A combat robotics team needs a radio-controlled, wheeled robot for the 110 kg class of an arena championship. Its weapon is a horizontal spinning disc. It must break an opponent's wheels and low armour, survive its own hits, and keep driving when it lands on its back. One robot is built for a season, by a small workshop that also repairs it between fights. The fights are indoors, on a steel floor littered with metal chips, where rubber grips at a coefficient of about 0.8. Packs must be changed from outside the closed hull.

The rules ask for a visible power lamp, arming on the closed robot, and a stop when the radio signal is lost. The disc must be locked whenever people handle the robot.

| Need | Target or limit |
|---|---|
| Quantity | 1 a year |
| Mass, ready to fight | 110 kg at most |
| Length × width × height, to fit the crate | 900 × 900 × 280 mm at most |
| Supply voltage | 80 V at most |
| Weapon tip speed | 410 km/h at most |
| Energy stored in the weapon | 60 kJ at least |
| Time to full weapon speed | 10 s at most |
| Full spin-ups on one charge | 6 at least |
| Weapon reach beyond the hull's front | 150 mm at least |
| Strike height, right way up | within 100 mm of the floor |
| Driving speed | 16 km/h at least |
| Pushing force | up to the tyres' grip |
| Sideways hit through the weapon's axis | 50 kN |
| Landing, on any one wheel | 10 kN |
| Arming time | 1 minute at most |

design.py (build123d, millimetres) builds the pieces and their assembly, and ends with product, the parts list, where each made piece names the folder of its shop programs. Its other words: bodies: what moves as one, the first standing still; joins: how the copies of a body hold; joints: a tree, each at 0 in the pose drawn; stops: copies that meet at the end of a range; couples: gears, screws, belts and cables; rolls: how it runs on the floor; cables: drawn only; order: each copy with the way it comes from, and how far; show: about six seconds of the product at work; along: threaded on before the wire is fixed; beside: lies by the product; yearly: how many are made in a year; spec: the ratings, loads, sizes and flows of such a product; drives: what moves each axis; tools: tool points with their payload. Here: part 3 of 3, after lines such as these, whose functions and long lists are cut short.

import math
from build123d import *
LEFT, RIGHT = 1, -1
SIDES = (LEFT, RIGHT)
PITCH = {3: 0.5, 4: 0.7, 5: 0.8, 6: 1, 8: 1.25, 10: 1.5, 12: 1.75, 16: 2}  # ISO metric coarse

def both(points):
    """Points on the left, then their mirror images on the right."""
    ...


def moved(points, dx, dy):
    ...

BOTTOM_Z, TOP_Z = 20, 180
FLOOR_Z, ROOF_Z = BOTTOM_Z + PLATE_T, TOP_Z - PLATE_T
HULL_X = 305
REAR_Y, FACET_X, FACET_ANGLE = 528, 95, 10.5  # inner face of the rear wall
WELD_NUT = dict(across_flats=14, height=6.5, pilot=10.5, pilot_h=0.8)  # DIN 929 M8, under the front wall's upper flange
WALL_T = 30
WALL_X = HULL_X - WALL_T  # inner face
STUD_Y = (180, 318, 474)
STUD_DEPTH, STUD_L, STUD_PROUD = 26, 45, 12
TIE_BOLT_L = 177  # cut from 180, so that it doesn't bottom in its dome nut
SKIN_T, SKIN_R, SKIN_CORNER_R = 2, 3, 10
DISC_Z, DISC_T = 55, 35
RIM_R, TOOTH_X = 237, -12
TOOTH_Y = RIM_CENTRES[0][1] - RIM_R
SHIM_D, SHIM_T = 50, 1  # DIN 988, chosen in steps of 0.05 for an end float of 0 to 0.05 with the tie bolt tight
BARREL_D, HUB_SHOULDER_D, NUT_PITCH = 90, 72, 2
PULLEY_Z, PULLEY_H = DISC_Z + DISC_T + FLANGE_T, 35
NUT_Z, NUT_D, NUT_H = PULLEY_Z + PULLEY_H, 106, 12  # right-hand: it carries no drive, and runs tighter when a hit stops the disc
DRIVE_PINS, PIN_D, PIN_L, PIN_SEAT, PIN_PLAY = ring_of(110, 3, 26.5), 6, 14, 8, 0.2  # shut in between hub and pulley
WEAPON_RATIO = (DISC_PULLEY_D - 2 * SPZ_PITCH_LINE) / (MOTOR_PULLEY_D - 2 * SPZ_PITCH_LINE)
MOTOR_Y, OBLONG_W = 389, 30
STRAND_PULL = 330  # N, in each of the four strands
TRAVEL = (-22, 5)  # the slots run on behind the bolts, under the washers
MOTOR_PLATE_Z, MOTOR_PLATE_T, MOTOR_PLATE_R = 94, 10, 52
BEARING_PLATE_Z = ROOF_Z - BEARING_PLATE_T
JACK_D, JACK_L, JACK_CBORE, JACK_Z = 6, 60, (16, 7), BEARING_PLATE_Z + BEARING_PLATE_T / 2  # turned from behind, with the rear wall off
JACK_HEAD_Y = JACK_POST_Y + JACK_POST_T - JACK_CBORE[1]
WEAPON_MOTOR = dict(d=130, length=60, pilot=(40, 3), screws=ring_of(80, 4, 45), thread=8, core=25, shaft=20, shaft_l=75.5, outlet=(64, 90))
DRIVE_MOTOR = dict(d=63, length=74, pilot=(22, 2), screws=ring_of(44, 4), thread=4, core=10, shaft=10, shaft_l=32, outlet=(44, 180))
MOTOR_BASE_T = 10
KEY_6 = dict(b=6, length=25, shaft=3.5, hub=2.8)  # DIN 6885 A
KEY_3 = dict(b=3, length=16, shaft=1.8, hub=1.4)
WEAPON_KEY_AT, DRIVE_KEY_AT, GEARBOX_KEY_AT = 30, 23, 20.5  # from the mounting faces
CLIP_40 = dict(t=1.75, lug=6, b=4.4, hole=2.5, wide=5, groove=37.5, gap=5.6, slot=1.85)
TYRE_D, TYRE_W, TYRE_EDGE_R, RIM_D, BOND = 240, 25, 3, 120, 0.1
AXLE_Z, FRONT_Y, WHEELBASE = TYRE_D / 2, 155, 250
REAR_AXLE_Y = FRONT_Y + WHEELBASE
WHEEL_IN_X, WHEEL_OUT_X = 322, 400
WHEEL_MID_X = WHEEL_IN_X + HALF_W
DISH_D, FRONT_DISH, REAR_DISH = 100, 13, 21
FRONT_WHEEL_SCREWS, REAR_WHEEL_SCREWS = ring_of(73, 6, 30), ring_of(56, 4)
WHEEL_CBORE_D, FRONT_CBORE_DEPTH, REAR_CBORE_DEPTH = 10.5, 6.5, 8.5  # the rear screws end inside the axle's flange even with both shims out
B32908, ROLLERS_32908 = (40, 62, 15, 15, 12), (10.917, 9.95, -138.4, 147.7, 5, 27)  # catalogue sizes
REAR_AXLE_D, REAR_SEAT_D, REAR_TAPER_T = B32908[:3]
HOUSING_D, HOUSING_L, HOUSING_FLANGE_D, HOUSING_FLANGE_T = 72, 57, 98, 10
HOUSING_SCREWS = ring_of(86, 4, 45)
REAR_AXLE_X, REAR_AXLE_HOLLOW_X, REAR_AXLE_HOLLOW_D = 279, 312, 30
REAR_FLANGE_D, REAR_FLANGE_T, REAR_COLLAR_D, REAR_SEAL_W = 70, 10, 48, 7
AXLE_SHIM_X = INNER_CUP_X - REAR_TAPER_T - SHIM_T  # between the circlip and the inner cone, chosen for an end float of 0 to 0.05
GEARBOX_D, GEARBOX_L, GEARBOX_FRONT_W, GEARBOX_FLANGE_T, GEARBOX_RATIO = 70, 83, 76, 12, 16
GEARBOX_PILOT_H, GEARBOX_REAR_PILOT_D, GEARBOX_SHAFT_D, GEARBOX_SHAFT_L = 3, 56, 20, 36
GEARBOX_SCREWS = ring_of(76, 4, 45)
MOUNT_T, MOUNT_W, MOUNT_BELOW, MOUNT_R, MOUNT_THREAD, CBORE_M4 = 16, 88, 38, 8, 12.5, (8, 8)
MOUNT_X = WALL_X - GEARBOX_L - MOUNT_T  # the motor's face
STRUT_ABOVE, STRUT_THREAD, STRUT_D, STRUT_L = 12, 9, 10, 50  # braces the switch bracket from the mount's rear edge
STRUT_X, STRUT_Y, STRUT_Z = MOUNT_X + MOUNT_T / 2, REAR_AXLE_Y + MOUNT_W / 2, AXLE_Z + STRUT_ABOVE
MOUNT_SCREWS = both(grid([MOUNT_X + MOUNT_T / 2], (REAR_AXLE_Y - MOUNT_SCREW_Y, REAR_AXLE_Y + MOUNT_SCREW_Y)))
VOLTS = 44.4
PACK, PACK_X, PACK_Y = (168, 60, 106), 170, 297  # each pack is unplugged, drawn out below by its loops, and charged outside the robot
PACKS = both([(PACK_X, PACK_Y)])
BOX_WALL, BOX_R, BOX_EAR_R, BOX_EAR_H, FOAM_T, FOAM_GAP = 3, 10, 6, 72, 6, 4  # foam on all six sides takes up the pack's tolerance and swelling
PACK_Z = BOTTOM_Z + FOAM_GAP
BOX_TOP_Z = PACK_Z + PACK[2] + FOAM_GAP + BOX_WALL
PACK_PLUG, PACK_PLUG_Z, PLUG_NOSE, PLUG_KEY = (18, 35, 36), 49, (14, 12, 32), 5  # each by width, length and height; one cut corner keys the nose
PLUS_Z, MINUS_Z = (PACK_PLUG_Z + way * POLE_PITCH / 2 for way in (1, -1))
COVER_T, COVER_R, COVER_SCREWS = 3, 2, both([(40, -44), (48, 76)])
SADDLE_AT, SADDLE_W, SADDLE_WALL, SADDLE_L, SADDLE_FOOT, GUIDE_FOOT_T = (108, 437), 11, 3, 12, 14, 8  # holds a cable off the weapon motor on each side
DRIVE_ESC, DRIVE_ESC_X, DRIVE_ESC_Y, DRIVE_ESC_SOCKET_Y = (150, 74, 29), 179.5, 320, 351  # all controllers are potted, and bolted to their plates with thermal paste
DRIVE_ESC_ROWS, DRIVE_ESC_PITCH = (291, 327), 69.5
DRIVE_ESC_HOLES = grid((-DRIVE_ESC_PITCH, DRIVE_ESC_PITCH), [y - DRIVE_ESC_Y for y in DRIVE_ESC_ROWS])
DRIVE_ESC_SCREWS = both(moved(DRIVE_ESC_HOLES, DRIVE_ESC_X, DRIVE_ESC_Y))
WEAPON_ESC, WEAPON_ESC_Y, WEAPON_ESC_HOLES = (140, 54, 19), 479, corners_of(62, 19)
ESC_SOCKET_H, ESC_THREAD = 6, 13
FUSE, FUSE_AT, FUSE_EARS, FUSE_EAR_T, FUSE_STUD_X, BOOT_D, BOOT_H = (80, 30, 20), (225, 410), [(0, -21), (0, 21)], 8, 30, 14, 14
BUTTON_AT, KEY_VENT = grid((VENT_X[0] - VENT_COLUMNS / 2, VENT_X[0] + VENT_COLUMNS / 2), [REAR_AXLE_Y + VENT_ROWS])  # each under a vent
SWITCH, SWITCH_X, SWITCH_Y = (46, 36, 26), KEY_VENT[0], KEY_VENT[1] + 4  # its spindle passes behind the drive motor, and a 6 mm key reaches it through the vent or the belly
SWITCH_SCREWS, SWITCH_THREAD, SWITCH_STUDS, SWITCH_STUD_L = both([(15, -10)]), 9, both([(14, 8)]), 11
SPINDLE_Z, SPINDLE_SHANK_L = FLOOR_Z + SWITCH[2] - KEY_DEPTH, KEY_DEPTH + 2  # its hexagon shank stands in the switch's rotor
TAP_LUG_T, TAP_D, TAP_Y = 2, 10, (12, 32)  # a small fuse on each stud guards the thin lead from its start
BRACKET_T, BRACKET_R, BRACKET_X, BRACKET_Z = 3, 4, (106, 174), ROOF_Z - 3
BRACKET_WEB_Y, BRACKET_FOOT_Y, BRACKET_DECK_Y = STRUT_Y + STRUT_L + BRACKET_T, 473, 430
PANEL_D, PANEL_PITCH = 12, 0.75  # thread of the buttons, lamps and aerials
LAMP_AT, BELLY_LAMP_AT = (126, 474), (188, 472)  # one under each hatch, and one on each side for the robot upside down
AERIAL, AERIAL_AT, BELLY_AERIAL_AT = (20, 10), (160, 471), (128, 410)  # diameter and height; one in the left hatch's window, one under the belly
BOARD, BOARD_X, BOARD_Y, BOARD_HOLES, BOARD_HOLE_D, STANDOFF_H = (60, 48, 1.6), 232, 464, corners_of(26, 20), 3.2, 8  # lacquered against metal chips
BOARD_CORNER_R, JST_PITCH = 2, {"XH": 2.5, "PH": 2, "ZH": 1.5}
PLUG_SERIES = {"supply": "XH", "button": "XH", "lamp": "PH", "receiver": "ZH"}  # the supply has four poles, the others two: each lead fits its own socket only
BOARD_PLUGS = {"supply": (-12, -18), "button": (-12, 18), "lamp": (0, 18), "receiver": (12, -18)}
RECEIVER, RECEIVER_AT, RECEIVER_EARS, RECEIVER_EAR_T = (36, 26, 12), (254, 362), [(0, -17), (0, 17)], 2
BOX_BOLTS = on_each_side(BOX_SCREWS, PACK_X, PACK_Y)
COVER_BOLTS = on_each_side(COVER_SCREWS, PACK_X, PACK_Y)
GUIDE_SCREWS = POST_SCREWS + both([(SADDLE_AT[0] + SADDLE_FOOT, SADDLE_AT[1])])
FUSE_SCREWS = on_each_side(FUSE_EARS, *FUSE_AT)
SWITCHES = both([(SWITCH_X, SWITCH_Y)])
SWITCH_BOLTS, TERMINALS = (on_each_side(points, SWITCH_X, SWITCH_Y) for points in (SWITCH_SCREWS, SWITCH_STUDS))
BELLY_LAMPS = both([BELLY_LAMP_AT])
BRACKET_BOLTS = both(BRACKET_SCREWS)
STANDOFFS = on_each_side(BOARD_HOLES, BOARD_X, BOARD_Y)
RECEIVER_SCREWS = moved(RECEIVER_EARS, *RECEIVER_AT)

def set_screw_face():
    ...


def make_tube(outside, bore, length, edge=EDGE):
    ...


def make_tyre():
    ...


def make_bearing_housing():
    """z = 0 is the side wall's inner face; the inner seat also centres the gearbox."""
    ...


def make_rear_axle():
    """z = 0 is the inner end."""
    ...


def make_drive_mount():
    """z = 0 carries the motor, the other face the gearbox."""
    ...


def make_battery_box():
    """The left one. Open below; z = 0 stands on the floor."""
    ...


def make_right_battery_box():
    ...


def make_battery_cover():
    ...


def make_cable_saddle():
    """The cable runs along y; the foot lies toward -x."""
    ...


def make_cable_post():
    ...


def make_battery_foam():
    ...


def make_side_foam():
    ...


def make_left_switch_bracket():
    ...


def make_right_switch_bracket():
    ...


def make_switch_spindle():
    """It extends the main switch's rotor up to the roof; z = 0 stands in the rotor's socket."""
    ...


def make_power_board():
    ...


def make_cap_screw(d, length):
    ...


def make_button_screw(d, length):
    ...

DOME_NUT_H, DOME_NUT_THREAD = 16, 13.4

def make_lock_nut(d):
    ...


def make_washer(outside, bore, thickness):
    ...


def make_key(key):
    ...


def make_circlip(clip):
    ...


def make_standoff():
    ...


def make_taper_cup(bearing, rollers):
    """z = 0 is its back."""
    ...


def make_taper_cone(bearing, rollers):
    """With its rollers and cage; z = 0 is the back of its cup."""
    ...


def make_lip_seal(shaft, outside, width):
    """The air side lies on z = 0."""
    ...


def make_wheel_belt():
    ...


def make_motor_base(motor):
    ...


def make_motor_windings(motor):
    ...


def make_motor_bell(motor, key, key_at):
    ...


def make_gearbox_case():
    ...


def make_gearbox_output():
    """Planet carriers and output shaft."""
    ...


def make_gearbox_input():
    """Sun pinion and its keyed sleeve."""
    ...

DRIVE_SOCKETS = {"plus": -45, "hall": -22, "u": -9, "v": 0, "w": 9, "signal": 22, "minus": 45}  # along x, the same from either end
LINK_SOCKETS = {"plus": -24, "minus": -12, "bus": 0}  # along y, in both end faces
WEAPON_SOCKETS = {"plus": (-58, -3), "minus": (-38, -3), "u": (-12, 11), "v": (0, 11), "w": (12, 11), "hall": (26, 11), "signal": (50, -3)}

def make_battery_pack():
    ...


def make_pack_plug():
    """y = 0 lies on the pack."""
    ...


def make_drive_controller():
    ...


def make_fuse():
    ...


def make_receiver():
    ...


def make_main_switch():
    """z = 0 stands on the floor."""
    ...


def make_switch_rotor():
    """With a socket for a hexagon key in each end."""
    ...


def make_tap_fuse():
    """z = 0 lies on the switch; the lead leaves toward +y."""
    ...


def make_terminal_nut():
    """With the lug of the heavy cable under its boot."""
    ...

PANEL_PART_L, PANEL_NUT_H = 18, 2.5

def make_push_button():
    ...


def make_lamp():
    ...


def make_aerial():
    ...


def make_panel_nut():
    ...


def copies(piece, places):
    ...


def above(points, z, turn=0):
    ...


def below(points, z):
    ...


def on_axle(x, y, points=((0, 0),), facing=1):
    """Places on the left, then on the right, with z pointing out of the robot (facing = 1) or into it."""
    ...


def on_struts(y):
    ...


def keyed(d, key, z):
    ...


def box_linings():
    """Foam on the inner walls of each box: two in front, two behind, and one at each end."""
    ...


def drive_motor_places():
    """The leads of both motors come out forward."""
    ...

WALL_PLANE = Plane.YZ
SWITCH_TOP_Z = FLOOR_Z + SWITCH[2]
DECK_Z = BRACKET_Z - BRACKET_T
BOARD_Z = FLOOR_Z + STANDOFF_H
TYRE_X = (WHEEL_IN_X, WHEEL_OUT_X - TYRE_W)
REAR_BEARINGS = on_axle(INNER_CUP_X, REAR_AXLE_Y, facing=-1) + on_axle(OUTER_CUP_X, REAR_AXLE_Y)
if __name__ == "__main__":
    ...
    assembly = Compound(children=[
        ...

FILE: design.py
        *copies(make_cap_screw(6, 35), on_axle(WHEEL_OUT_X - REAR_DISH - REAR_CBORE_DEPTH, REAR_AXLE_Y, REAR_WHEEL_SCREWS)),  # Rear wheel screw
        *copies(make_tyre(), [p for y in (FRONT_Y, REAR_AXLE_Y) for x in TYRE_X for p in on_axle(x, y)]),  # Tyre
        *copies(make_wheel_belt(), [WALL_PLANE.offset(side * WHEEL_MID_X).location * Pos(FRONT_Y, AXLE_Z) for side in SIDES]),  # Wheel belt

        *copies(make_bearing_housing(), on_axle(WALL_X, REAR_AXLE_Y)),  # Bearing housing
        *copies(make_cap_screw(6, 50), on_axle(HULL_X + HOUSING_FLANGE_T, REAR_AXLE_Y, HOUSING_SCREWS)),  # Housing screw
        *copies(make_taper_cone(B32908, ROLLERS_32908), REAR_BEARINGS),  # Rear bearing inner ring
        *copies(make_taper_cup(B32908, ROLLERS_32908), REAR_BEARINGS),  # Rear bearing outer ring
        *copies(make_lip_seal(REAR_COLLAR_D, REAR_SEAT_D, REAR_SEAL_W), on_axle(WALL_X + HOUSING_L, REAR_AXLE_Y, facing=-1)),  # Axle seal
        *copies(make_rear_axle(), on_axle(REAR_AXLE_X, REAR_AXLE_Y)),  # Rear axle
        *copies(make_washer(SHIM_D, REAR_AXLE_D + 0.1, SHIM_T), on_axle(AXLE_SHIM_X, REAR_AXLE_Y)),  # Axle shim
        *copies(make_circlip(CLIP_40), on_axle(AXLE_SHIM_X - CLIP_40["t"], REAR_AXLE_Y)),  # Axle circlip
        *copies(make_gearbox_case(), on_axle(WALL_X, REAR_AXLE_Y)),  # Gearbox case

        *copies(make_gearbox_output(), on_axle(WALL_X, REAR_AXLE_Y)),  # Gearbox output
        *copies(make_gearbox_input(), on_axle(WALL_X, REAR_AXLE_Y)),  # Gearbox input
        *copies(make_key(KEY_6), [p * keyed(GEARBOX_SHAFT_D, KEY_6, GEARBOX_KEY_AT) for p in on_axle(WALL_X, REAR_AXLE_Y)]),  # Axle key
        *copies(make_drive_mount(), on_axle(MOUNT_X, REAR_AXLE_Y)),  # Drive mount
        *copies(make_cap_screw(5, 25), on_axle(MOUNT_X, REAR_AXLE_Y, GEARBOX_SCREWS, -1)),  # Gearbox screw
        *copies(make_button_screw(8, 20), above(MOUNT_SCREWS, TOP_Z)),  # Mount screw
        *copies(make_motor_base(DRIVE_MOTOR), drive_motor_places()),  # Drive motor base
        *copies(make_motor_windings(DRIVE_MOTOR), drive_motor_places()),  # Drive motor windings
        *copies(make_motor_bell(DRIVE_MOTOR, KEY_3, DRIVE_KEY_AT), on_axle(MOUNT_X, REAR_AXLE_Y)),  # Drive motor bell
        *copies(make_key(KEY_3), [p * keyed(DRIVE_MOTOR["shaft"], KEY_3, DRIVE_KEY_AT) for p in on_axle(MOUNT_X, REAR_AXLE_Y)]),  # Motor key
        *copies(make_cap_screw(4, 16), on_axle(MOUNT_X + MOUNT_T - CBORE_M4[1], REAR_AXLE_Y, DRIVE_MOTOR["screws"])),  # Drive motor screw

        Location((*PACKS[0], FLOOR_Z)) * make_battery_box(),  # Battery box-1
        Location((*PACKS[1], FLOOR_Z)) * make_right_battery_box(),  # Right battery box-1
        *copies(make_cap_screw(5, 80), above(BOX_BOLTS, FLOOR_Z + BOX_EAR_H)),  # Box screw
        *copies(make_battery_foam(), above(PACKS, BOTTOM_Z) + below(PACKS, BOX_TOP_Z - BOX_WALL)),  # Battery foam
        *copies(make_side_foam(), box_linings() + above(both([(DRIVE_ESC_X, sum(DRIVE_ESC_ROWS) / 2)]), BOX_TOP_Z, 90)),  # Side foam
        *copies(make_battery_pack(), above(PACKS, PACK_Z)),  # Battery pack
        *copies(make_pack_plug(), above(moved(PACKS, 0, PACK[1] / 2), PACK_PLUG_Z)),  # Pack plug
        *copies(make_battery_cover(), above(PACKS, BOTTOM_Z - COVER_T)),  # Battery cover
        *copies(make_button_screw(5, 12), below(COVER_BOLTS, BOTTOM_Z - COVER_T)),  # Cover screw
        Location() * make_cable_post(),  # Cable post-1
        *copies(make_cable_saddle(), [Location((side * SADDLE_AT[0], SADDLE_AT[1], FLOOR_Z), (0, 0, 90 + 90 * side)) for side in SIDES]),  # Cable saddle
        *copies(make_cap_screw(5, 16), above(GUIDE_SCREWS, FLOOR_Z + GUIDE_FOOT_T)),  # Guide screw
        *copies(make_drive_controller(), above(both([(DRIVE_ESC_X, DRIVE_ESC_Y)]), ROOF_Z)),  # Drive controller
        *copies(make_button_screw(5, 20), above(DRIVE_ESC_SCREWS, TOP_Z)),  # Drive controller screw
        Location((*FUSE_AT, FLOOR_Z)) * make_fuse(),  # Drive fuse-1
        Location((-FUSE_AT[0], FUSE_AT[1], FLOOR_Z)) * make_fuse(),  # Weapon fuse-1
        *copies(make_cap_screw(5, 16), above(FUSE_SCREWS, FLOOR_Z + FUSE_EAR_T)),  # Fuse screw
        Location() * make_left_switch_bracket(),  # Left switch bracket-1
        Location() * make_right_switch_bracket(),  # Right switch bracket-1
        *copies(make_button_screw(6, 20), below(BRACKET_BOLTS, BOTTOM_Z)),  # Bracket screw
        *copies(make_lock_nut(6), above(BRACKET_BOLTS, FLOOR_Z + BRACKET_T)),  # Bracket nut
        *copies(make_tube(STRUT_D, 5.3, STRUT_L), on_struts(STRUT_Y)),  # Bracket strut
        *copies(make_cap_screw(5, 60), on_struts(BRACKET_WEB_Y)),  # Strut screw
        *copies(make_main_switch(), above(SWITCHES, FLOOR_Z)),  # Main switch
        *copies(make_switch_rotor(), above(SWITCHES, FLOOR_Z)),  # Switch rotor
        *copies(make_switch_spindle(), above(SWITCHES, SPINDLE_Z)),  # Switch spindle
        *copies(make_button_screw(4, 16), below(SWITCH_BOLTS, BOTTOM_Z)),  # Switch screw
        *copies(make_tap_fuse(), above(TERMINALS, SWITCH_TOP_Z)),  # Tap fuse
        *copies(make_terminal_nut(), above(TERMINALS, SWITCH_TOP_Z + TAP_LUG_T)),  # Terminal nut
        *copies(make_push_button(), above(both([BUTTON_AT]), BRACKET_Z)),  # Precharge button
        *copies(make_lamp(), above(both([LAMP_AT]), BRACKET_Z) + below(BELLY_LAMPS, BOTTOM_Z)),  # Power lamp
        *copies(make_aerial(), above([AERIAL_AT], BRACKET_Z) + below([BELLY_AERIAL_AT], BOTTOM_Z)),  # Aerial
        *copies(make_panel_nut(), above([*both([BUTTON_AT]), *both([LAMP_AT]), AERIAL_AT], DECK_Z) + below([*BELLY_LAMPS, BELLY_AERIAL_AT], FLOOR_Z)),  # Panel nut
        *copies(make_standoff(), above(STANDOFFS, FLOOR_Z)),  # Standoff
        *copies(make_power_board(), above(both([(BOARD_X, BOARD_Y)]), BOARD_Z)),  # Power board
        *copies(make_cap_screw(3, 6), above(STANDOFFS, BOARD_Z + BOARD[2])),  # Board screw
        Location((*RECEIVER_AT, FLOOR_Z)) * make_receiver(),  # Receiver-1
        *copies(make_cap_screw(3, 8), above(RECEIVER_SCREWS, FLOOR_Z + RECEIVER_EAR_T)),  # Receiver screw
    ])


# Product


def named(piece, *numbers):
    return [f"{piece}-{n}" for n in numbers]


def every(piece, count, first=1):
    return named(piece, *range(first, first + count))


def thread(d, start, end, male=False, pitch=None):
    return {"male": male, "d": d, "pitch": pitch or PITCH[d], "from": list(start), "to": list(end)}


def holes_tapped(d, points, z0, z1):
    return [thread(d, (x, y, z0), (x, y, z1)) for x, y in points]


def wall_threads(side):
    return [thread(12, (y, z, side * WALL_T / 2), (y, z + depth, side * WALL_T / 2)) for y in STUD_Y for z, depth in ((FLOOR_Z, STUD_DEPTH), (ROOF_Z, -STUD_DEPTH))]


def made(name, material, finish, **more):
    return {name: {"folder": name.lower().replace(" ", "_"), "material": material, "finish": finish, **more}}


def bought(name, what, finish=None, material=None, grams=None, **more):
    known = {"finish": finish, "material": material, "grams": grams}
    return {name: {"bought": what, **{key: value for key, value in known.items() if value}, **more}}


def fastener(name, what):
    return bought(name, what, BLACK)


def large_button_screw(name, d, length, grams):
    return bought(name, f"button head socket screw M{d} x {length}, 10.9", BLACK, "steel", grams, threads=[thread(d, (0, 0, 0), (0, 0, -length), True)])


def ball_bearing(name, what, grams):
    return {**bought(f"{name} inner ring", what, "steel", "steel", round(0.35 * grams)), **bought(f"{name} outer ring", what, "steel", "steel", round(0.65 * grams))}


def outrunner(name, what, motor, grams):
    base, windings, bell = grams
    return {**bought(f"{name} base", what, "black paint", "aluminium", base, threads=holes_tapped(motor["thread"], motor["screws"], 0, -MOTOR_BASE_T)),
            **bought(f"{name} windings", what, "copper", "copper", windings), **bought(f"{name} bell", what, "#55575a paint", "steel", bell)}


def panel_part(name, what, finish, grams):
    return bought(name, what, finish, "brass", grams, threads=[thread(PANEL_D, (0, 0, 0), (0, 0, -PANEL_PART_L), True, PANEL_PITCH)])


AL_7075, AL_6061, AL_5052 = "aluminium 7075-T6", "aluminium 6061-T6", "aluminium 5052-H32"
ALLOY_STEEL, WEAR_STEEL, MILD_STEEL = "alloy steel 42CrMo4", "wear steel 450 HB", "structural steel S355"
ALUMINIUM, STEEL, BLACK, RUBBER = "aluminium", "steel", "blackened steel", "black rubber"
GEARBOX = "two-stage planetary gearbox 16:1, 70 mm, 80 N m"
MAIN_SWITCH = "main switch 60 V 350 A, 500 A peak, with studs M8, worked by a 6 mm hexagon key from either end"
TAPER_BEARING, REAR_BEARING = "taper roller bearing 30208, 40 x 80 x 19.75", "taper roller bearing 32908, 40 x 62 x 15"
BARREL_THREAD_Z = NUT_Z - DISC_Z

PIECES = {
    **made("Top plate", AL_7075, ALUMINIUM), **made("Bottom plate", AL_7075, ALUMINIUM),
    **made("Upper doubler", AL_7075, ALUMINIUM), **made("Lower doubler", WEAR_STEEL, STEEL),
    **made("Left side wall", AL_7075, ALUMINIUM, threads=wall_threads(LEFT)), **made("Right side wall", AL_7075, ALUMINIUM, threads=wall_threads(RIGHT)),
    **made("Front wall", MILD_STEEL, STEEL), **made("Rear wall", MILD_STEEL, STEEL), **made("Hatch", "PC", "#7f8184 plastic"),
    **made("Disc", WEAR_STEEL, "#b0b1b4 paint"),
    **made("Weapon hub", ALLOY_STEEL, STEEL, threads=[thread(BARREL_D, (0, 0, BARREL_THREAD_Z + NUT_H), (0, 0, BARREL_THREAD_Z), True, NUT_PITCH)]),
    **made("Ring nut", ALLOY_STEEL, STEEL, threads=[thread(BARREL_D, (0, 0, 0), (0, 0, NUT_H), pitch=NUT_PITCH)]),
    **made("Weapon shaft", ALLOY_STEEL, STEEL), **made("Shaft seat", ALLOY_STEEL, STEEL), **made("Cone spacer", ALLOY_STEEL, STEEL),
    **made("Disc pulley", AL_7075, ALUMINIUM), **made("Motor pulley", AL_7075, ALUMINIUM),
    **made("Motor plate", AL_7075, ALUMINIUM), **made("Bearing plate", AL_7075, ALUMINIUM),
    **made("Lower sleeve", AL_7075, ALUMINIUM), **made("Upper sleeve", AL_7075, ALUMINIUM),
    **made("Front inner half", AL_6061, ALUMINIUM), **made("Front outer half", AL_6061, ALUMINIUM), **made("Rear half", AL_6061, ALUMINIUM),
    **made("Tyre", "rubber NR", "#454545 rubber"),
    **made("Stub axle", ALLOY_STEEL, BLACK), **made("Rear axle", ALLOY_STEEL, STEEL), **made("Axle plate", MILD_STEEL, STEEL),
    **made("Wheel spacer", ALLOY_STEEL, STEEL), **made("End washer", ALLOY_STEEL, STEEL),
    **made("Bearing housing", AL_7075, ALUMINIUM), **made("Drive mount", AL_7075, ALUMINIUM),
    **made("Battery box", "PA12", "#3a3a3a plastic"), **made("Battery cover", AL_7075, ALUMINIUM), **made("Battery foam", "foam", RUBBER),
    **made("Right battery box", "PA12", "#3a3a3a plastic"), **made("Side foam", "foam", RUBBER),
    **made("Left switch bracket", AL_5052, ALUMINIUM), **made("Right switch bracket", AL_5052, ALUMINIUM), **made("Power board", "FR4", "#1f6b3a plastic"),
    **made("Belt shim", AL_5052, ALUMINIUM), **made("Cable post", "PA12", "#3a3a3a plastic"), **made("Cable saddle", "PA12", "#3a3a3a plastic"),
    **made("Slot shoe", WEAR_STEEL, STEEL), **made("Jack post", AL_6061, ALUMINIUM),
    **made("Nose skid", "HDPE", "#202020 plastic"), **made("Weapon lock", AL_7075, "#c0281e paint"), **made("Switch spindle", ALLOY_STEEL, STEEL),

    **bought("Tie bolt", f"hexagon bolt M12 x 180, 10.9, its tip cut back to {TIE_BOLT_L}", BLACK, "steel", 160, threads=[thread(12, (0, 0, 0), (0, 0, -TIE_BOLT_L), True)]),
    **fastener("Wall bolt", "ISO4017 M12x35"), **fastener("Clamp bolt", "ISO4017 M12x25"),
    **fastener("Stud", f"ROD M12x{STUD_L}"), **bought("Top washer", "ISO7089 M12", STEEL), **bought("Bottom washer", "ISO7089 M12", STEEL),
    **{name: {"bought": "low dome nut M12, 16 high, class 10", "finish": BLACK, "material": "steel", "grams": 17, "threads": [thread(12, (0, 0, 0), (0, 0, DOME_NUT_THREAD))]}
       for name in ("Dome nut", "Flank nut")},
    **large_button_screw("Upper flank screw", 12, 30, 34), **large_button_screw("Lower flank screw", 12, 25, 30), **large_button_screw("Axle screw", 16, 30, 68),
    **fastener("Upper spine screw", "ISO7380 M8x30"), **fastener("Lower spine screw", "ISO7380 M8x25"), **fastener("Spine nut", "ISO7040 M8"),
    **fastener("Upper bulkhead screw", "ISO7380 M8x30"), **fastener("Lower bulkhead screw", "ISO7380 M8x25"), **fastener("Bulkhead nut", "ISO4032 M8"),
    **fastener("Lip screw", "ISO7380 M8x12"), **fastener("Hatch screw", "ISO7380 M8x10"), **fastener("Mount screw", "ISO7380 M8x20"),
    **fastener("Lower seat screw", "ISO7380 M8x25"), **fastener("Upper seat screw", "ISO7380 M8x30"), **fastener("Disc screw", "ISO4762 M10x35"),
    **fastener("Weapon motor screw", "ISO7380 M8x20"), **fastener("Weapon controller screw", "ISO4762 M5x20"), **fastener("Drive controller screw", "ISO7380 M5x20"),
    **fastener("Axle plate screw", "ISO4762 M8x45"), **fastener("Front wheel screw", "ISO4762 M6x50"), **fastener("Rear wheel screw", "ISO4762 M6x35"),
    **fastener("Housing screw", "ISO4762 M6x50"), **fastener("Gearbox screw", "ISO4762 M5x25"), **fastener("Drive motor screw", "ISO4762 M4x16"),
    **fastener("Box screw", "ISO4762 M5x80"), **fastener("Fuse screw", "ISO4762 M5x16"), **fastener("Bracket screw", "ISO7380 M6x20"), **fastener("Bracket nut", "ISO7040 M6"),
    **fastener("Switch screw", "ISO7380 M4x16"), **fastener("Board screw", "ISO4762 M3x6"), **fastener("Receiver screw", "ISO4762 M3x8"),
    **fastener("Cover screw", "ISO7380 M5x12"), **fastener("Guide screw", "ISO4762 M5x16"), **fastener("Strut screw", "ISO4762 M5x60"),
    **fastener("Jack screw", f"ISO4017 M{JACK_D}x{JACK_L}"), **fastener("Jack nut", f"ISO7040 M{JACK_D}"), **fastener("Jack post screw", "ISO7380 M6x20"), **fastener("Skid screw", "ISO7380 M6x16"),
    **bought("Hatch sleeve", "steel compression limiter M8, 8.5 x 11 x 2", STEEL, "steel", 0.6),
    **bought("Skid sleeve", "steel compression limiter M6, 6.5 x 9 x 6", STEEL, "steel", 1.4), **bought("Skid washer", "ISO7089 M6", STEEL),
    **bought("Weld nut", "hexagon weld nut DIN 929 M8", STEEL, "mild steel", 5.3, threads=[thread(8, (0, 0, -WELD_NUT["pilot_h"]), (0, 0, WELD_NUT["height"] - WELD_NUT["pilot_h"]))]),
    **bought("Lock clip", "R-clip 4 mm, for 16 to 20 mm pin, DIN11024, zinc-plated", "zinc steel", "spring steel", 18),
    **bought("Bracket strut", f"aluminium round spacer M5 x {STRUT_L}, plain, outside {STRUT_D}", ALUMINIUM, "aluminium", 7.6),
    **bought("Cone shim", "shim ring DIN 988 40 x 50 x 1", STEEL, "steel", 5.5), **bought("Axle shim", "shim ring DIN 988 40 x 50 x 1", STEEL, "steel", 5.5),
    **fastener("Ring nut screw", "ISO4026 M5x8"), **bought("Drive pin", f"ISO2338 {PIN_D}x{PIN_L}", STEEL),
    **bought("Standoff", "brass spacer post M3, 8 high, with a stud of 6", "brass", "brass", 1.8,
             threads=[thread(3, (0, 0, 0), (0, 0, -6), True), thread(3, (0, 0, STANDOFF_H), (0, 0, STANDOFF_H - 6))]),
    **bought("Pulley key", "parallel key DIN6885 A 6 x 6 x 25, steel C45", STEEL, "steel", 6.7),
    **bought("Axle key", "parallel key DIN6885 A 6 x 6 x 25, steel C45", STEEL, "steel", 6.7),
    **bought("Motor key", "parallel key DIN6885 A 3 x 3 x 16, steel C45", STEEL, "steel", 1.1),
    **bought("Pulley circlip", "shaft circlip DIN 471 20 x 1.2, groove 19 x 1.3", BLACK, "spring steel", 1.3, flexible=True),
    **bought("Axle circlip", "shaft circlip DIN 471 40 x 1.75, groove 37.5 x 1.85", BLACK, "spring steel", 6, flexible=True),

    **bought("Taper cone", TAPER_BEARING, STEEL, "steel", 281), **bought("Taper cup", TAPER_BEARING, STEEL, "steel", 139),
    **bought("Lip seal", "radial shaft seal DIN 3760 A 50 x 80 x 8, FKM", RUBBER, "rubber", 35),
    **ball_bearing("Top bearing", "ball bearing 6004-2RS, 20 x 42 x 12", 69),
    **ball_bearing("Front bearing", "ball bearing 6006-2RS, 30 x 55 x 13", 116),
    **bought("Rear bearing inner ring", REAR_BEARING, STEEL, "steel", 108), **bought("Rear bearing outer ring", REAR_BEARING, STEEL, "steel", 53),
    **bought("Axle seal", "radial shaft seal DIN 3760 A 48 x 62 x 7, NBR", RUBBER, "rubber", 12),
    **bought("Weapon belt", "V-belt XPZ 1112, 9.7 x 8", RUBBER, "rubber", 75, flexible=True),
    **bought("Wheel belt", "V-belt BX 31.5, 17 x 11, inside length 800", "#8c8c8c rubber", "rubber", 155, flexible=True),
    **outrunner("Weapon motor", "brushless outrunner motor 130 x 60, 95 rpm/V, 44 V 15 kW peak, with Hall sensors and thermistor", WEAPON_MOTOR, (450, 1550, 1200)),
    **outrunner("Drive motor", "brushless outrunner motor 6374, 149 rpm/V, 44 V 3 kW peak, with Hall sensors and thermistor", DRIVE_MOTOR, (90, 420, 340)),
    **bought("Gearbox case", GEARBOX, ALUMINIUM, "aluminium", 950,
             threads=holes_tapped(6, HOUSING_SCREWS, 0, -GEARBOX_FLANGE_T) + holes_tapped(5, GEARBOX_SCREWS, -GEARBOX_L, GEARBOX_FLANGE_T - GEARBOX_L)),
    **bought("Gearbox output", GEARBOX, STEEL, "steel", 760), **bought("Gearbox input", GEARBOX, STEEL, "steel", 70),

    **bought("Battery pack", "lithium polymer battery pack 12S 44.4 V 8 Ah 65 C, with protection board, thermistor, keyed socket and pull loops", "#27508c plastic", "plastic", 2100),
    **bought("Pack plug", "shrouded two-pole battery plug 60 V 400 A peak, keyed, with a detent", "#d9a520 plastic", "plastic", 60),
    **bought("Weapon controller", "brushless motor controller 60 V 400 A, 480 A peak, with brake and isolated signal input", "black paint", "aluminium", 420,
             threads=holes_tapped(5, WEAPON_ESC_HOLES, 0, -ESC_THREAD)),
    **bought("Drive controller", "reversing brushless motor controller 60 V 100 A, with CAN bus", "black paint", "aluminium", 450,
             threads=holes_tapped(5, DRIVE_ESC_HOLES, 0, -ESC_THREAD)),
    **bought("Weapon fuse", "bolt-down fuse 58 V 300 A, slow, in its holder", "#202020 plastic", "plastic", 90),
    **bought("Drive fuse", "bolt-down fuse 58 V 150 A, slow, in its holder", "#202020 plastic", "plastic", 90),
    **bought("Tap fuse", "in-line fuse 58 V 3 A, in a sealed holder with a ring lug M8", "#202020 plastic", "plastic", 8),
    **bought("Main switch", MAIN_SWITCH, "#d8d4c8 plastic", "plastic", 130,
             threads=holes_tapped(4, SWITCH_SCREWS, 0, SWITCH_THREAD) + [thread(8, (*p, SWITCH[2] + SWITCH_STUD_L), (*p, SWITCH[2]), True) for p in SWITCH_STUDS]),
    **bought("Switch rotor", MAIN_SWITCH, STEEL, "steel", 19),
    **bought("Terminal nut", "insulated terminal nut M8", "#c0281e plastic", "brass", 8, threads=[thread(8, (0, 0, 0), (0, 0, SWITCH_STUD_L))]),
    **panel_part("Precharge button", "push button switch 12 mm, 60 V 1 A", "#202020 plastic", 8),
    **panel_part("Power lamp", "LED indicator lamp 12 mm, red, 2 V 20 mA", "#c0281e plastic", 8),
    **bought("Panel nut", "panel nut M12 x 0.75", STEEL, "brass", 1.7, threads=[thread(PANEL_D, (0, 0, 0), (0, 0, -PANEL_NUT_H), pitch=PANEL_PITCH)]),
    **bought("Receiver", "radio receiver 2.4 GHz, 6 channels, 5 V 0.1 A, with two aerial inputs and fail-safe", "#202020 plastic", "plastic", 14),
    **panel_part("Aerial", "dome antenna 2.4 GHz for metal panels, 20 x 10, on a coaxial lead", "#202020 plastic", 12),
}

SIDE_NAMES, BOXES = {1: "left", 2: "right"}, {1: "Battery box-1", 2: "Right battery box-1"}  # by the number of the copy
BODIES = {
    "hull": ["Bottom plate-1"],
    "carriage": ["Motor plate-1", "Bearing plate-1", "Clamp bolt-1", *every("Slot shoe", 2), *every("Lower sleeve", 4), *every("Upper sleeve", 4), *every("Tie bolt", 4, 6),
                 *every("Top washer", 4, 12), *every("Bottom washer", 4, 12), *every("Dome nut", 4, 12),
                 "Weapon motor base-1", "Weapon motor windings-1", *every("Weapon motor screw", 4), "Top bearing outer ring-1",
                 "Weapon controller-1", *every("Weapon controller screw", 4)],
    "jack screw": ["Jack screw-1", "Jack nut-1"],
    "weapon rotor": ["Weapon motor bell-1", "Pulley key-1", "Motor pulley-1", "Pulley circlip-1", "Top bearing inner ring-1"],
    "disc": ["Disc-1", "Weapon hub-1", "Disc pulley-1", "Ring nut-1", "Ring nut screw-1", *every("Drive pin", 3), *every("Disc screw", 8), *every("Taper cup", 2), *every("Lip seal", 2)],
}
JOINS = [[name, "Weapon hub-1", "press"] for name in every("Taper cup", 2) + every("Lip seal", 2)]
JOINS += [["Top bearing outer ring-1", "Bearing plate-1", "press"], *[[nut, "Front wall-1", "weld"] for nut in every("Weld nut", 6)]]
JOINS += [["Top bearing inner ring-1", "Weapon motor bell-1", "press"]]  # a push fit j5 without interference, so that the plate lifts off for a change of belts
JOINTS = [
    {"name": "disc", "type": "hinge", "on": "hull", "moves": "disc", "at": [0, 0, PULLEY_Z], "axis": [0, 0, 1]},
    {"name": "belt tension", "type": "slide", "on": "hull", "moves": "carriage", "at": [0, MOTOR_Y, ROOF_Z], "axis": [0, 1, 0], "range": list(TRAVEL),
     "holds_by": ["Clamp bolt-1", "Top plate-1"]},  # the four tie bolts clamp it too, through their sleeves
    {"name": "jack screw", "type": "hinge", "on": "hull", "moves": "jack screw", "at": [0, JACK_HEAD_Y, JACK_Z], "axis": [0, -1, 0], "range": [360 * end / PITCH[JACK_D] for end in TRAVEL]},
    {"name": "weapon rotor", "type": "hinge", "on": "carriage", "moves": "weapon rotor", "at": [0, MOTOR_Y, MOTOR_PLATE_Z], "axis": [0, 0, 1]},
]
COUPLES = [{"follows": "weapon rotor", "drive": "disc", "between": ["Motor pulley-1", "Disc pulley-1"], "belt": "Weapon belt-1"}]  # both belts drive, and slip in a hit
COUPLES += [{"follows": "belt tension", "drive": "jack screw", "ratio": PITCH[JACK_D] / 360, "between": ["Bearing plate-1", "Jack screw-1"]}]
DISC_RPM, WHEEL_RPM, BELT_EFFICIENCY, GEARBOX_EFFICIENCY = 3500, 410, 0.96, 0.94
WEAPON_TORQUE = {"rated": round(15 * WEAPON_RATIO * BELT_EFFICIENCY), "peak": round(40 * WEAPON_RATIO * BELT_EFFICIENCY)}  # the motor at 150 and 400 A
WHEEL_TORQUE = {"rated": round(3.85 * GEARBOX_RATIO * GEARBOX_EFFICIENCY), "peak": round(5.1 * GEARBOX_RATIO * GEARBOX_EFFICIENCY)}  # the motor at 60 and 80 A
DRIVES = [{"joint": "disc", "by": ["Weapon motor windings-1", "Weapon motor bell-1"], **WEAPON_TORQUE, "speed": 6 * DISC_RPM}]
WHEELS = []

for (n, name), side in zip(SIDE_NAMES.items(), SIDES):
    front, rear, rotor, pair = f"{name} front wheel", f"{name} rear wheel", f"{name} drive rotor", (n, n + 2)
    BODIES[front] = [f"Front inner half-{n}", f"Front outer half-{n}", *named("Tyre", *pair), *named("Front bearing outer ring", *pair), *every("Front wheel screw", 6, 6 * n - 5)]
    BODIES[rear] = [f"Rear axle-{n}", *named("Rear half", *pair), *named("Tyre", n + 4, n + 6), *named("Rear bearing inner ring", *pair), *every("Rear wheel screw", 4, 4 * n - 3),
                    *named("Belt shim", *pair), f"Axle shim-{n}", f"Axle circlip-{n}", f"Gearbox output-{n}", f"Axle key-{n}"]
    BODIES[rotor] = [f"Drive motor bell-{n}", f"Motor key-{n}", f"Gearbox input-{n}"]
    rims = [f"Front inner half-{n}", f"Front outer half-{n}", *named("Rear half", *pair)]
    JOINS += [[f"Tyre-{n + 2 * k}", rim, "glue"] for k, rim in enumerate(rims)]
    for k, rim in zip(pair, rims):
        JOINS += [[f"Front bearing outer ring-{k}", rim, "press"], [f"Rear bearing outer ring-{k}", f"Bearing housing-{n}", "press"], [f"Rear bearing inner ring-{k}", f"Rear axle-{n}", "press"]]
    JOINS += [[f"Axle seal-{n}", f"Bearing housing-{n}", "press"], [f"Pack plug-{n}", f"Battery pack-{n}", "snap"], [f"Battery foam-{n}", f"Battery cover-{n}", "glue"]]
    JOINS += [[foam, BOXES[n], "glue"] for foam in (f"Battery foam-{n + 2}", *every("Side foam", 6, 6 * n - 5), f"Side foam-{n + 12}")]
    JOINTS += [{"name": body, "type": "hinge", "on": "hull", "moves": body, "at": [side * x, y, AXLE_Z], "axis": [1, 0, 0]}
               for body, x, y in ((front, WHEEL_MID_X, FRONT_Y), (rear, WHEEL_MID_X, REAR_AXLE_Y), (rotor, MOUNT_X, REAR_AXLE_Y))]
    COUPLES += [{"follows": front, "drive": rear, "between": [f"Front inner half-{n}", f"Rear half-{n}"], "belt": f"Wheel belt-{n}"},
                {"follows": rotor, "drive": rear, "ratio": GEARBOX_RATIO, "between": [f"Gearbox input-{n}", f"Gearbox output-{n}"], "unit": True}]
    DRIVES += [{"joint": rear, "by": [f"Drive motor windings-{n}", f"Drive motor bell-{n}"], **WHEEL_TORQUE, "speed": 6 * WHEEL_RPM}]
    WHEELS += [[front, *named("Tyre", *pair)], [rear, *named("Tyre", n + 4, n + 6)]]

# Order of assembly. Screws and nuts without a nylon insert get medium thread locker, but for the jack screw, the terminals and the hatch screws.
# The hub and the bearing housings are packed with grease. The finished rotor is balanced on knife edges before it goes in.

ABOVE, BENEATH, BEHIND = (0, 0, 1), (0, 0, -1), (0, 1, 0)


def put(names, way=None, travel=None, **more):
    step = {"put": [names] if isinstance(names, str) else names, **more}
    return {**step, "from": list(way), "travel": travel} if way else step


def group(name, steps, **way_in):
    return [{"group": name, "steps": steps}, put(f"@{name}", **way_in)]


def side_steps(n, side):
    """Side wall, axles and drive unit."""
    out, inside, name = (side, 0, 0), (-side, 0, 0), SIDE_NAMES[n]
    four = lambda piece: every(piece, 4, 4 * n - 3)
    return [
        put(f"{name.capitalize()} side wall-1", ABOVE, 170),
        put(every("Bottom washer", 3, 3 * n + 3), BENEATH, 10), put(every("Wall bolt", 3, 3 * n - 2), BENEATH, 40), put(every("Stud", 3, 3 * n - 2), ABOVE, 50),
        put(f"Stub axle-{n}", out, 40), put(f"Axle plate-{n}", inside, 20), put(four("Axle plate screw"), inside, 50), put(f"Axle screw-{n}", path=[[-45 * side, 0, 0], [0, 0, 100]]),
        *group(f"{name} rear axle", [put(f"Bearing housing-{n}"), put(f"Rear bearing outer ring-{n}", inside, 30), put(f"Rear bearing outer ring-{n + 2}", out, 30),
                                     put(f"Rear bearing inner ring-{n + 2}", out, 30), put(f"Axle seal-{n}", out, 15), put(f"Rear axle-{n}", out, 60),
                                     put(f"Rear bearing inner ring-{n}", inside, 30), put(f"Axle shim-{n}", inside, 15), put(f"Axle circlip-{n}", inside, 15)], way=out, travel=40),
        {"group": f"{name} drive motor", "steps": [put([f"Drive motor base-{n}", f"Drive motor windings-{n}", f"Drive motor bell-{n}"]), put(f"Drive mount-{n}", out, 40),
                                                   put(four("Drive motor screw"), out, 25), put(f"Motor key-{n}", (0, side, 0), 10)]},
        *group(f"{name} drive", [put([f"Gearbox case-{n}", f"Gearbox output-{n}", f"Gearbox input-{n}"]), put(f"@{name} drive motor", inside, 30),
                                 put(four("Gearbox screw"), inside, 80), put(f"Axle key-{n}", (0, side, 0), 10)], path=[[-40 * side, 0, 0], [0, 0, 120]]),
        put(four("Housing screw"), out, 75),
    ]


def power_steps(n, side):
    """Switch, battery box and drive controller. The controller stands on the box's pegs and is wired there, so that the top plate lifts off without it."""
    name, two = SIDE_NAMES[n], lambda piece: every(piece, 2, 2 * n - 1)
    on_deck, nuts = [f"Precharge button-{n}", f"Power lamp-{n}"], named("Panel nut", n, n + 2)
    if side == LEFT:
        on_deck, nuts = [*on_deck, "Aerial-1"], [*nuts, "Panel nut-5"]
    linings = [put(foam, path=[list(Plane(place).z_dir * 3), [0, 0, -120]]) for foam, place in zip(every("Side foam", 6, 6 * n - 5), box_linings())]
    return [
        put([f"Main switch-{n}", f"Switch rotor-{n}"], BEHIND, 110), put(two("Switch screw"), BENEATH, 20), put(two("Tap fuse"), ABOVE, 15), put(two("Terminal nut"), ABOVE, 15),
        put(f"Switch spindle-{n}", ABOVE, 110),
        *group(f"{name} bracket", [put(f"{name.capitalize()} switch bracket-1"), put(on_deck, ABOVE, 25), put(nuts, BENEATH, 20)], path=[[0, 0, 8], [0, 110, 0]]),
        put(two("Bracket screw"), BENEATH, 25), *[put(nut, path=[[0, 0, 10], [30 * side * way, 0, 0]]) for nut, way in zip(two("Bracket nut"), (-1, 1))],
        put(f"Bracket strut-{n}", ABOVE, 50), put(f"Strut screw-{n}", BEHIND, 65),
        *group(f"{name} box", [put(BOXES[n]), put(f"Battery foam-{n + 2}", BENEATH, 120), *linings, put(f"Side foam-{n + 12}", ABOVE, 15)], way=ABOVE, travel=160),
        put(every("Box screw", 4, 4 * n - 3), ABOVE, 120), put(f"Drive controller-{n}", ABOVE, 60),
    ]


def pack_steps(n, side):
    return [
        put(f"Battery pack-{n}", BENEATH, 120), put(f"Pack plug-{n}", path=[[0, PLUG_NOSE[1] + 8, 0], [0, 0, -60]]),
        *group(f"{SIDE_NAMES[n]} cover", [put(f"Battery cover-{n}"), put(f"Battery foam-{n}", ABOVE, 10)], way=BENEATH, travel=20),
        put(every("Cover screw", 4, 4 * n - 3), BENEATH, 20),
    ]


def wheel_steps(n, side):
    out, inside, name = (side, 0, 0), (-side, 0, 0), SIDE_NAMES[n]
    bearing = lambda k: [f"Front bearing inner ring-{k}", f"Front bearing outer ring-{k}"]
    return [
        {"group": f"{name} front outer", "steps": [put(f"Front outer half-{n}"), put(f"Tyre-{n + 2}", out, 30), put(bearing(n + 2), out, 30)]},
        *group(f"{name} front wheel", [put(f"Front inner half-{n}"), put(f"Tyre-{n}", inside, 30), put(bearing(n), inside, 20), put(f"Wheel spacer-{n}", out, 40),
                                       put(f"@{name} front outer", out, 20), put(every("Front wheel screw", 6, 6 * n - 5), inside, 65)], way=out, travel=70),
        put(f"End washer-{n}", out, 20), put(f"Axle screw-{n + 2}", out, 45),
        *group(f"{name} rear inner", [put(f"Rear half-{n}"), put(f"Tyre-{n + 4}", inside, 30)], way=out, travel=60),
        put(f"Belt shim-{n}", out, 30), put(f"Belt shim-{n + 2}", out, 30),
        put(f"Wheel belt-{n}", in_place="threaded"),  # endless: it goes over the front tyre, and tightens as the rear halves close
        *group(f"{name} rear outer", [put(f"Rear half-{n + 2}"), put(f"Tyre-{n + 6}", out, 30)], way=out, travel=30),
        put(every("Rear wheel screw", 4, 4 * n - 3), out, 70),
    ]


def on_both_sides(steps):
    return [step for n, side in zip(SIDE_NAMES, SIDES) for step in steps(n, side)]


ORDER = [
    put("Bottom plate-1"), put("Lower doubler-1", ABOVE, 20),
    put(every("Lower flank screw", 6) + every("Lower spine screw", 6), BENEATH, 30), put(every("Flank nut", 6, 7) + every("Spine nut", 6, 7), ABOVE, 20),
    *group("front wall", [put("Front wall-1"), put(every("Weld nut", 6), path=[[0, 0, -10], [0, -30, 0]])], way=ABOVE, travel=30),
    put(every("Lower bulkhead screw", 6), BENEATH, 35), put(every("Bulkhead nut", 6), path=[[0, 0, 25], [0, -30, 0]]),
    put("Shaft seat-1", ABOVE, 30), put(every("Lower seat screw", 6), BENEATH, 30),
    put(every("Standoff", 8), ABOVE, 20), put(every("Power board", 2), ABOVE, 20), put(every("Board screw", 8), ABOVE, 20),
    put(["Receiver-1", "Drive fuse-1", "Weapon fuse-1", *every("Cable saddle", 2)], ABOVE, 30),
    put(every("Receiver screw", 2) + every("Fuse screw", 4) + every("Guide screw", 2, 3), ABOVE, 30),
    put([*every("Power lamp", 2, 3), "Aerial-2"], BENEATH, 25), put(every("Panel nut", 3, 6), ABOVE, 20),
    *on_both_sides(side_steps), *on_both_sides(power_steps),
    *group("rotor", [put("Weapon hub-1"), put("Taper cup-1", BENEATH, 35), put("Taper cup-2", ABOVE, 45), put("Taper cone-1", BENEATH, 35), put("Weapon shaft-1", ABOVE, 110),
                     put("Cone spacer-1", ABOVE, 80), put("Cone shim-1", ABOVE, 50), put("Taper cone-2", ABOVE, 45), put("Lip seal-1", BENEATH, 20), put("Lip seal-2", ABOVE, 25),
                     put(every("Drive pin", 3), ABOVE, 50), put("Disc pulley-1", ABOVE, 50), put("Ring nut-1", ABOVE, 20), put("Ring nut screw-1", set_screw_face().z_dir, 45),
                     put("Disc-1", BENEATH, 45), put(every("Disc screw", 8), BENEATH, 50)], path=[[0, 0, 20], [0, -340, 0]]),
    put("Shaft seat-2", ABOVE, 30),
    put(every("Bottom washer", 4, 12), BENEATH, 10), put(every("Tie bolt", 4, 6), BENEATH, 180), put(every("Slot shoe", 2), ABOVE, 170), put(every("Lower sleeve", 4), ABOVE, 170),
    *group("weapon motor", [put(["Weapon motor base-1", "Weapon motor windings-1", "Weapon motor bell-1"]), put("Motor plate-1", ABOVE, 80), put(every("Weapon motor screw", 4), ABOVE, 25),
                            put("Pulley key-1", (1, 0, 0), 10), put("Motor pulley-1", ABOVE, 65), put("Pulley circlip-1", ABOVE, 35)], way=ABOVE, travel=170),
    put(every("Weapon belt", 2), in_place="threaded"),  # endless: they go through the front wall's gate and over both pulleys, with the carriage forward
    put("Cable post-1", ABOVE, 140), put(every("Guide screw", 2), ABOVE, 140), put(every("Upper sleeve", 4), ABOVE, 95),
    *group("bearing plate", [put("Bearing plate-1"), put(["Top bearing inner ring-1", "Top bearing outer ring-1"], ABOVE, 20),
                             put("Weapon controller-1", BENEATH, 10), put(every("Weapon controller screw", 4), ABOVE, 30)], way=ABOVE, travel=80),
    *group("jack", [put("Jack post-1"), put("Jack screw-1", BEHIND, 70), put("Jack nut-1", (0, -1, 0), 60)], way=BEHIND, travel=70), put(every("Jack post screw", 2), BENEATH, 25),
    *group("top", [put("Top plate-1"), put("Upper doubler-1", BENEATH, 10), put(every("Upper flank screw", 6) + every("Upper spine screw", 6), ABOVE, 35),
                   put(every("Flank nut", 6) + every("Spine nut", 6), BENEATH, 20)], way=ABOVE, travel=65),
    put(every("Upper seat screw", 6) + every("Upper bulkhead screw", 6) + every("Mount screw", 4) + every("Drive controller screw", 8), ABOVE, 35),
    put(every("Bottom washer", 5), BENEATH, 10), put(every("Tie bolt", 5), BENEATH, 180),
    put(every("Top washer", 15), ABOVE, 20), put(every("Dome nut", 15), ABOVE, 20), put("Clamp bolt-1", ABOVE, 30),
    put("Rear wall-1", BEHIND, 70), put(every("Lip screw", 4), ABOVE, 20), put(every("Lip screw", 4, 5), BENEATH, 20),
    put("Nose skid-1", BENEATH, 20), *[put(every(piece, 3), BENEATH, 25) for piece in ("Skid sleeve", "Skid washer", "Skid screw")],
    put(every("Hatch", 2), ABOVE, 25), put(every("Hatch sleeve", 4), ABOVE, 20), put(every("Hatch screw", 4), ABOVE, 20),
    *on_both_sides(wheel_steps), *on_both_sides(pack_steps),
    put(["Weapon lock-1", "Lock clip-1"], BEHIND, 300),
]

# Cables

BEND = 3.4  # radius of a bend, in diameters
WEAPON_WIRE, WEAPON_PHASE, DRIVE_WIRE, DRIVE_PHASE, SIGNAL_WIRE, THIN_WIRE = 9.5, 7, 6, 4.5, 2.5, 2  # over the silicone: 25, 16, 10 and 6 mm2, multi-core, 0.5 mm2
RED, DARK, BLUE, WHITE = "#c0281e plastic", "#151515 plastic", "#2458b0 plastic", "#dddddd plastic"

def cable(d, finish, *corners, carriage_from=None):
    """A cable along straight runs with rounded corners. From the corner of that number on, it rides on the carriage."""
    points = [Vector(corner) for corner in corners]
    ways = [(b - a).normalized() for a, b in zip(points, points[1:])]
    marks = [(0, points[0], ways[0])]
    for k, (arrive, leave) in enumerate(zip(ways, ways[1:]), 1):
        reach = BEND * d * math.tan(math.radians(arrive.get_angle(leave) / 2))
        marks += [(k, points[k] - arrive * reach, arrive), (k, points[k] + leave * reach, leave)]
    marks.append((len(ways), points[-1], ways[-1]))
    body = lambda k: "hull" if carriage_from is None or k < carriage_from else "carriage"
    return {"d": d, "finish": finish, "through": [[body(k), [round(c, 2) for c in point], [round(c, 4) for c in way]] for k, point, way in marks]}


PLUG_END_Y, PLUG_Z = PACK_Y + PACK[1] / 2 + PACK_PLUG[1], BOARD_Z + BOARD[2] + 7
DRIVE_SOCKET_Z, WEAPON_SOCKET_Z = ROOF_Z - DRIVE_ESC[2] - ESC_SOCKET_H, BEARING_PLATE_Z - WEAPON_ESC[2] - ESC_SOCKET_H
(LIVE_STUD_X, STUD_ROW_Y), (LOAD_STUD_X, _) = TERMINALS[:2]
LUG_Z, TAP_Z, TAP_END_Y = SWITCH_TOP_Z + TAP_LUG_T + BOOT_H / 2, SWITCH_TOP_Z + TAP_LUG_T / 2, STUD_ROW_Y + TAP_Y[1]
UNDER_DECK_Z, BELLY_Z = BRACKET_Z - PANEL_PART_L, BOTTOM_Z + PANEL_PART_L  # ends of the barrels
CROSS_RUN_Z, BACK_RUN_Y = 76, 493


def weapon_socket(name, z=WEAPON_SOCKET_Z):
    x, y = WEAPON_SOCKETS[name]
    return (x, WEAPON_ESC_Y + y, z)


def drive_socket(name, z=DRIVE_SOCKET_Z, side=LEFT):
    return (side * (DRIVE_ESC_X + DRIVE_SOCKETS[name]), DRIVE_ESC_SOCKET_Y, z)


def plug(name, side, z=PLUG_Z, pin=0):
    x, y = BOARD_PLUGS[name]
    return (side * BOARD_X + x + pin * JST_PITCH[PLUG_SERIES[name]], BOARD_Y + y, z)


def pack_plug(side, z, back=0, across=0):
    return (side * (PACK_X + across), PLUG_END_Y + back, z)


def pack_pole(side, z):
    return pack_plug(side, z, -PACK_PLUG[1] - PLUG_NOSE[1])


def receiver_socket(x, y, z=FLOOR_Z + RECEIVER[2]):
    return (RECEIVER_AT[0] + x, RECEIVER_AT[1] + y, z)


def lug(stud, toward):
    """Where a cable leaves the boot of a stud."""
    return tuple(Vector(stud) + (Vector(toward) - Vector(stud)).normalized() * BOOT_D / 2)


def side_cables(side, wire):
    outlet = lambda z, back=0: (side * (MOUNT_X - MOTOR_BASE_T / 2), REAR_AXLE_Y - DRIVE_MOTOR["d"] / 2 - 4 - back, z)
    reach = outlet(0)[1] - DRIVE_ESC_SOCKET_Y
    fuse_in, fuse_out = ((side * (FUSE_AT[0] + x), FUSE_AT[1], z) for x, z in ((FUSE_STUD_X, PLUS_Z), (-FUSE_STUD_X, PLUS_Z + 2.5)))
    live, bight = (side * LIVE_STUD_X, STUD_ROW_Y, LUG_Z), pack_plug(side, PLUS_Z, 26)  # the plug is drawn back into this bight
    button, lamp, belly_lamp, lamp_feed = ((side * x, y) for x, y in (BUTTON_AT, LAMP_AT, BELLY_LAMP_AT, *moved([BELLY_LAMP_AT], 3, 0)))
    tap_lead = lambda x, pin, z: cable(THIN_WIRE, RED, (side * x, TAP_END_Y, TAP_Z), (side * x, BACK_RUN_Y, TAP_Z), (side * (x + 15), BACK_RUN_Y, z), (side * 198, BACK_RUN_Y, z),
                                       (plug("supply", side, z, pin)[0], 464, z), plug("supply", side, z, pin), plug("supply", side, pin=pin))
    return [
        cable(wire, RED, pack_pole(side, PLUS_Z), bight, lug(fuse_in, bight)),
        cable(wire, RED, lug(fuse_out, live), lug(live, fuse_out)),
        *[cable(DRIVE_PHASE, BLUE, drive_socket(phase, side=side), outlet(z, reach), outlet(z)) for phase, z in zip("uvw", (116, 109, 102))],
        cable(SIGNAL_WIRE, WHITE, drive_socket("hall", side=side), drive_socket("hall", 124, side), outlet(124)),
        tap_lead(LIVE_STUD_X, -1.5, TAP_Z), tap_lead(LOAD_STUD_X, -0.5, TAP_Z + 9),
        cable(THIN_WIRE, DARK, pack_plug(side, 34, across=6), (side * 180, 385, 34), (side * 180, 428, 34), (side * 196, 436, 72), plug("supply", side, 72, 1.5), plug("supply", side, pin=1.5)),
        cable(SIGNAL_WIRE, WHITE, plug("button", side), plug("button", side, 100), (side * 195, BACK_RUN_Y, 120), (button[0], BACK_RUN_Y, 120), (*button, 134), (*button, UNDER_DECK_Z)),
        cable(SIGNAL_WIRE, WHITE, plug("lamp", side), plug("lamp", side, 80), (side * 206, 470, 80), (*lamp_feed, 80), (*lamp_feed, BELLY_Z)),
        cable(SIGNAL_WIRE, WHITE, (*belly_lamp, BELLY_Z), (*belly_lamp, 100), (*lamp, 100), (*lamp, UNDER_DECK_Z)),
    ]


WEAPON_OUTLET = (MOTOR_Y + WEAPON_MOTOR["d"] / 2 + 4, MOTOR_PLATE_Z - MOTOR_BASE_T / 2)  # y, z
LINK_X, LINK_Z = DRIVE_ESC_X - DRIVE_ESC[0] / 2 - ESC_SOCKET_H, ROOF_Z - DRIVE_ESC[2] / 2
WEAPON_LOAD, DRIVE_LOAD = ((side * LOAD_STUD_X, STUD_ROW_Y, LUG_Z) for side in (RIGHT, LEFT))
SOCKET_ROW_Y = weapon_socket("minus")[1]

CABLES = [
    *side_cables(LEFT, DRIVE_WIRE), *side_cables(RIGHT, WEAPON_WIRE),
    cable(WEAPON_WIRE, RED, lug(WEAPON_LOAD, weapon_socket("plus", LUG_Z)), weapon_socket("plus", LUG_Z), weapon_socket("plus"), carriage_from=1),
    cable(WEAPON_WIRE, DARK, pack_pole(RIGHT, MINUS_Z), pack_plug(RIGHT, MINUS_Z, 32), (-SADDLE_AT[0], 400, MINUS_Z), (-SADDLE_AT[0], SOCKET_ROW_Y, MINUS_Z),
          weapon_socket("minus", MINUS_Z), weapon_socket("minus"), carriage_from=4),
    *[cable(d, finish, (WEAPON_SOCKETS[name][0], *WEAPON_OUTLET), weapon_socket(name, WEAPON_OUTLET[1]), weapon_socket(name), carriage_from=0)
      for name, d, finish in (*[(phase, WEAPON_PHASE, BLUE) for phase in "uvw"], ("hall", SIGNAL_WIRE, WHITE))],
    cable(DRIVE_WIRE, RED, lug(DRIVE_LOAD, drive_socket("plus", LUG_Z)), drive_socket("plus", LUG_Z), drive_socket("plus")),
    cable(DRIVE_WIRE, DARK, pack_pole(LEFT, MINUS_Z), pack_plug(LEFT, MINUS_Z, 24), (drive_socket("minus")[0], 378, MINUS_Z), drive_socket("minus", 85), drive_socket("minus")),
    *[cable(d, finish, *[(side * LINK_X, DRIVE_ESC_Y + LINK_SOCKETS[name], LINK_Z) for side in SIDES])
      for name, d, finish in (("plus", DRIVE_WIRE, RED), ("minus", DRIVE_WIRE, DARK), ("bus", SIGNAL_WIRE, WHITE))],
    cable(SIGNAL_WIRE, WHITE, plug("receiver", LEFT), plug("receiver", LEFT, 70), receiver_socket(-10, 6, 70), receiver_socket(-10, 6)),
    cable(SIGNAL_WIRE, WHITE, receiver_socket(-4, -6), receiver_socket(-4, -6, 80), (228, 341, 105), (drive_socket("signal")[0], 341, 112), drive_socket("signal", 124), drive_socket("signal")),
    cable(SIGNAL_WIRE, WHITE, receiver_socket(-12, -4), receiver_socket(-12, -4, CROSS_RUN_Z), (225, 385, CROSS_RUN_Z), (SADDLE_AT[0], 385, CROSS_RUN_Z), (SADDLE_AT[0], 420, MINUS_Z),
          (SADDLE_AT[0], SOCKET_ROW_Y, MINUS_Z), weapon_socket("signal", MINUS_Z), weapon_socket("signal"), carriage_from=6),
    cable(1.5, DARK, receiver_socket(4, 6), receiver_socket(4, 6, CROSS_RUN_Z), (258, 455, CROSS_RUN_Z), (200, 462, 112), (*AERIAL_AT, 112), (*AERIAL_AT, UNDER_DECK_Z)),
    cable(1.5, DARK, receiver_socket(-3, 6), receiver_socket(-3, 6, 80), (235, 395, 80), (BELLY_AERIAL_AT[0], 395, 80), (*BELLY_AERIAL_AT, 60), (*BELLY_AERIAL_AT, BELLY_Z)),
]

product = {
    "name": "Combat robot",
    "yearly": 1,
    "pieces": PIECES,
    "bodies": BODIES,
    "joins": JOINS,
    "joints": JOINTS,
    "stops": [{"joint": "belt tension", "at": at, "between": ["Tie bolt-6", "Top plate-1"]} for at in TRAVEL],
    "couples": COUPLES,
    "drives": DRIVES,
    "tools": [{"on": "Disc-1", "at": [TOOTH_X, TOOTH_Y, DISC_Z + DISC_T / 2], "payload_kg": 0}],
    "beside": ["Weapon lock-1", "Lock clip-1"],
    "rolls": {"along": [0, -1, 0], "wheels": WHEELS},
    # Weapon rail: right pack, 44.4 V, 400 A for the 8 s of a spin-up > plug > 300 A fuse > right main switch > weapon controller, by 25 mm2; minus straight from the plug.
    #   Weapon motor: three phases of 16 mm2 and a Hall and thermistor cable from the weapon controller, which also brakes it.
    # Drive rail: left pack, 44.4 V, 160 A peak > plug > 150 A fuse > left main switch > left drive controller > right drive controller, by 10 mm2.
    #   Each drive motor, 80 A peak: three phases of 6 mm2 and a Hall and thermistor cable from the controller ahead of it.
    # Each power board has leads of 0.5 mm2 to a 3 A fuse on each stud of its switch, and to its plug's minus. Its button precharges the controllers through 100 ohm,
    #   and its two lamps in series, one under the hatch and one in the belly, light whenever they have power.
    # 5 V rail, 0.5 A: left power board > receiver. The receiver has an aerial on each face of the hull. It commands the left drive controller,
    #   which passes the CAN bus on to the right one, and the weapon controller's isolated input.
    # Stop: the two main switches cut all three drives, and the receiver's fail-safe stops them when the signal is lost.
    #   A 6 mm key turns each switch on the closed robot, through a vent or, upside down, through the belly. The weapon lock stays in until both are on.
    "cables": CABLES,
    "order": ORDER,
    "show": [
        {"move": {"disc": -360}, "seconds": 1.2},
        {"move": {"disc": -1800, "roll": 500}, "seconds": 1.8, "steady": True},
        {"move": {"disc": -2880, "roll": -150}, "seconds": 1.5, "steady": True},
        {"move": {"disc": -3600, "roll": 0}, "seconds": 1.5},
    ],
    "spec": {
        "grams": 109000,
        "size": [2 * WHEEL_OUT_X, REAR_Y + SKIN_T - TOOTH_Y, TYRE_D],
        "volts": VOLTS,
        "watts": 25000,
        "loads": [*[{"joint": drive["joint"], "newton_metres": drive["peak"]} for drive in DRIVES],
                  {"on": "Weapon shaft-1", "newtons": 50000, "way": [1, 0, 0], "at": [0, 0, DISC_Z + DISC_T / 2]},  # a hit that throws the hull aside at 70 g; its inertia takes these knocks
                  {"on": "Jack post-1", "newtons": 4 * STRAND_PULL, "way": [0, -1, 0], "at": [0, JACK_HEAD_Y, JACK_Z]},
                  {"on": "Stub axle-1", "newtons": 10000, "way": [0, 0, 1], "at": [WHEEL_MID_X, FRONT_Y, AXLE_Z]},  # one wheel's half of a landing at 20 g
                  {"on": "Rear axle-1", "newtons": 10000, "way": [0, 0, 1], "at": [WHEEL_MID_X, REAR_AXLE_Y, AXLE_Z]}],
    },
}
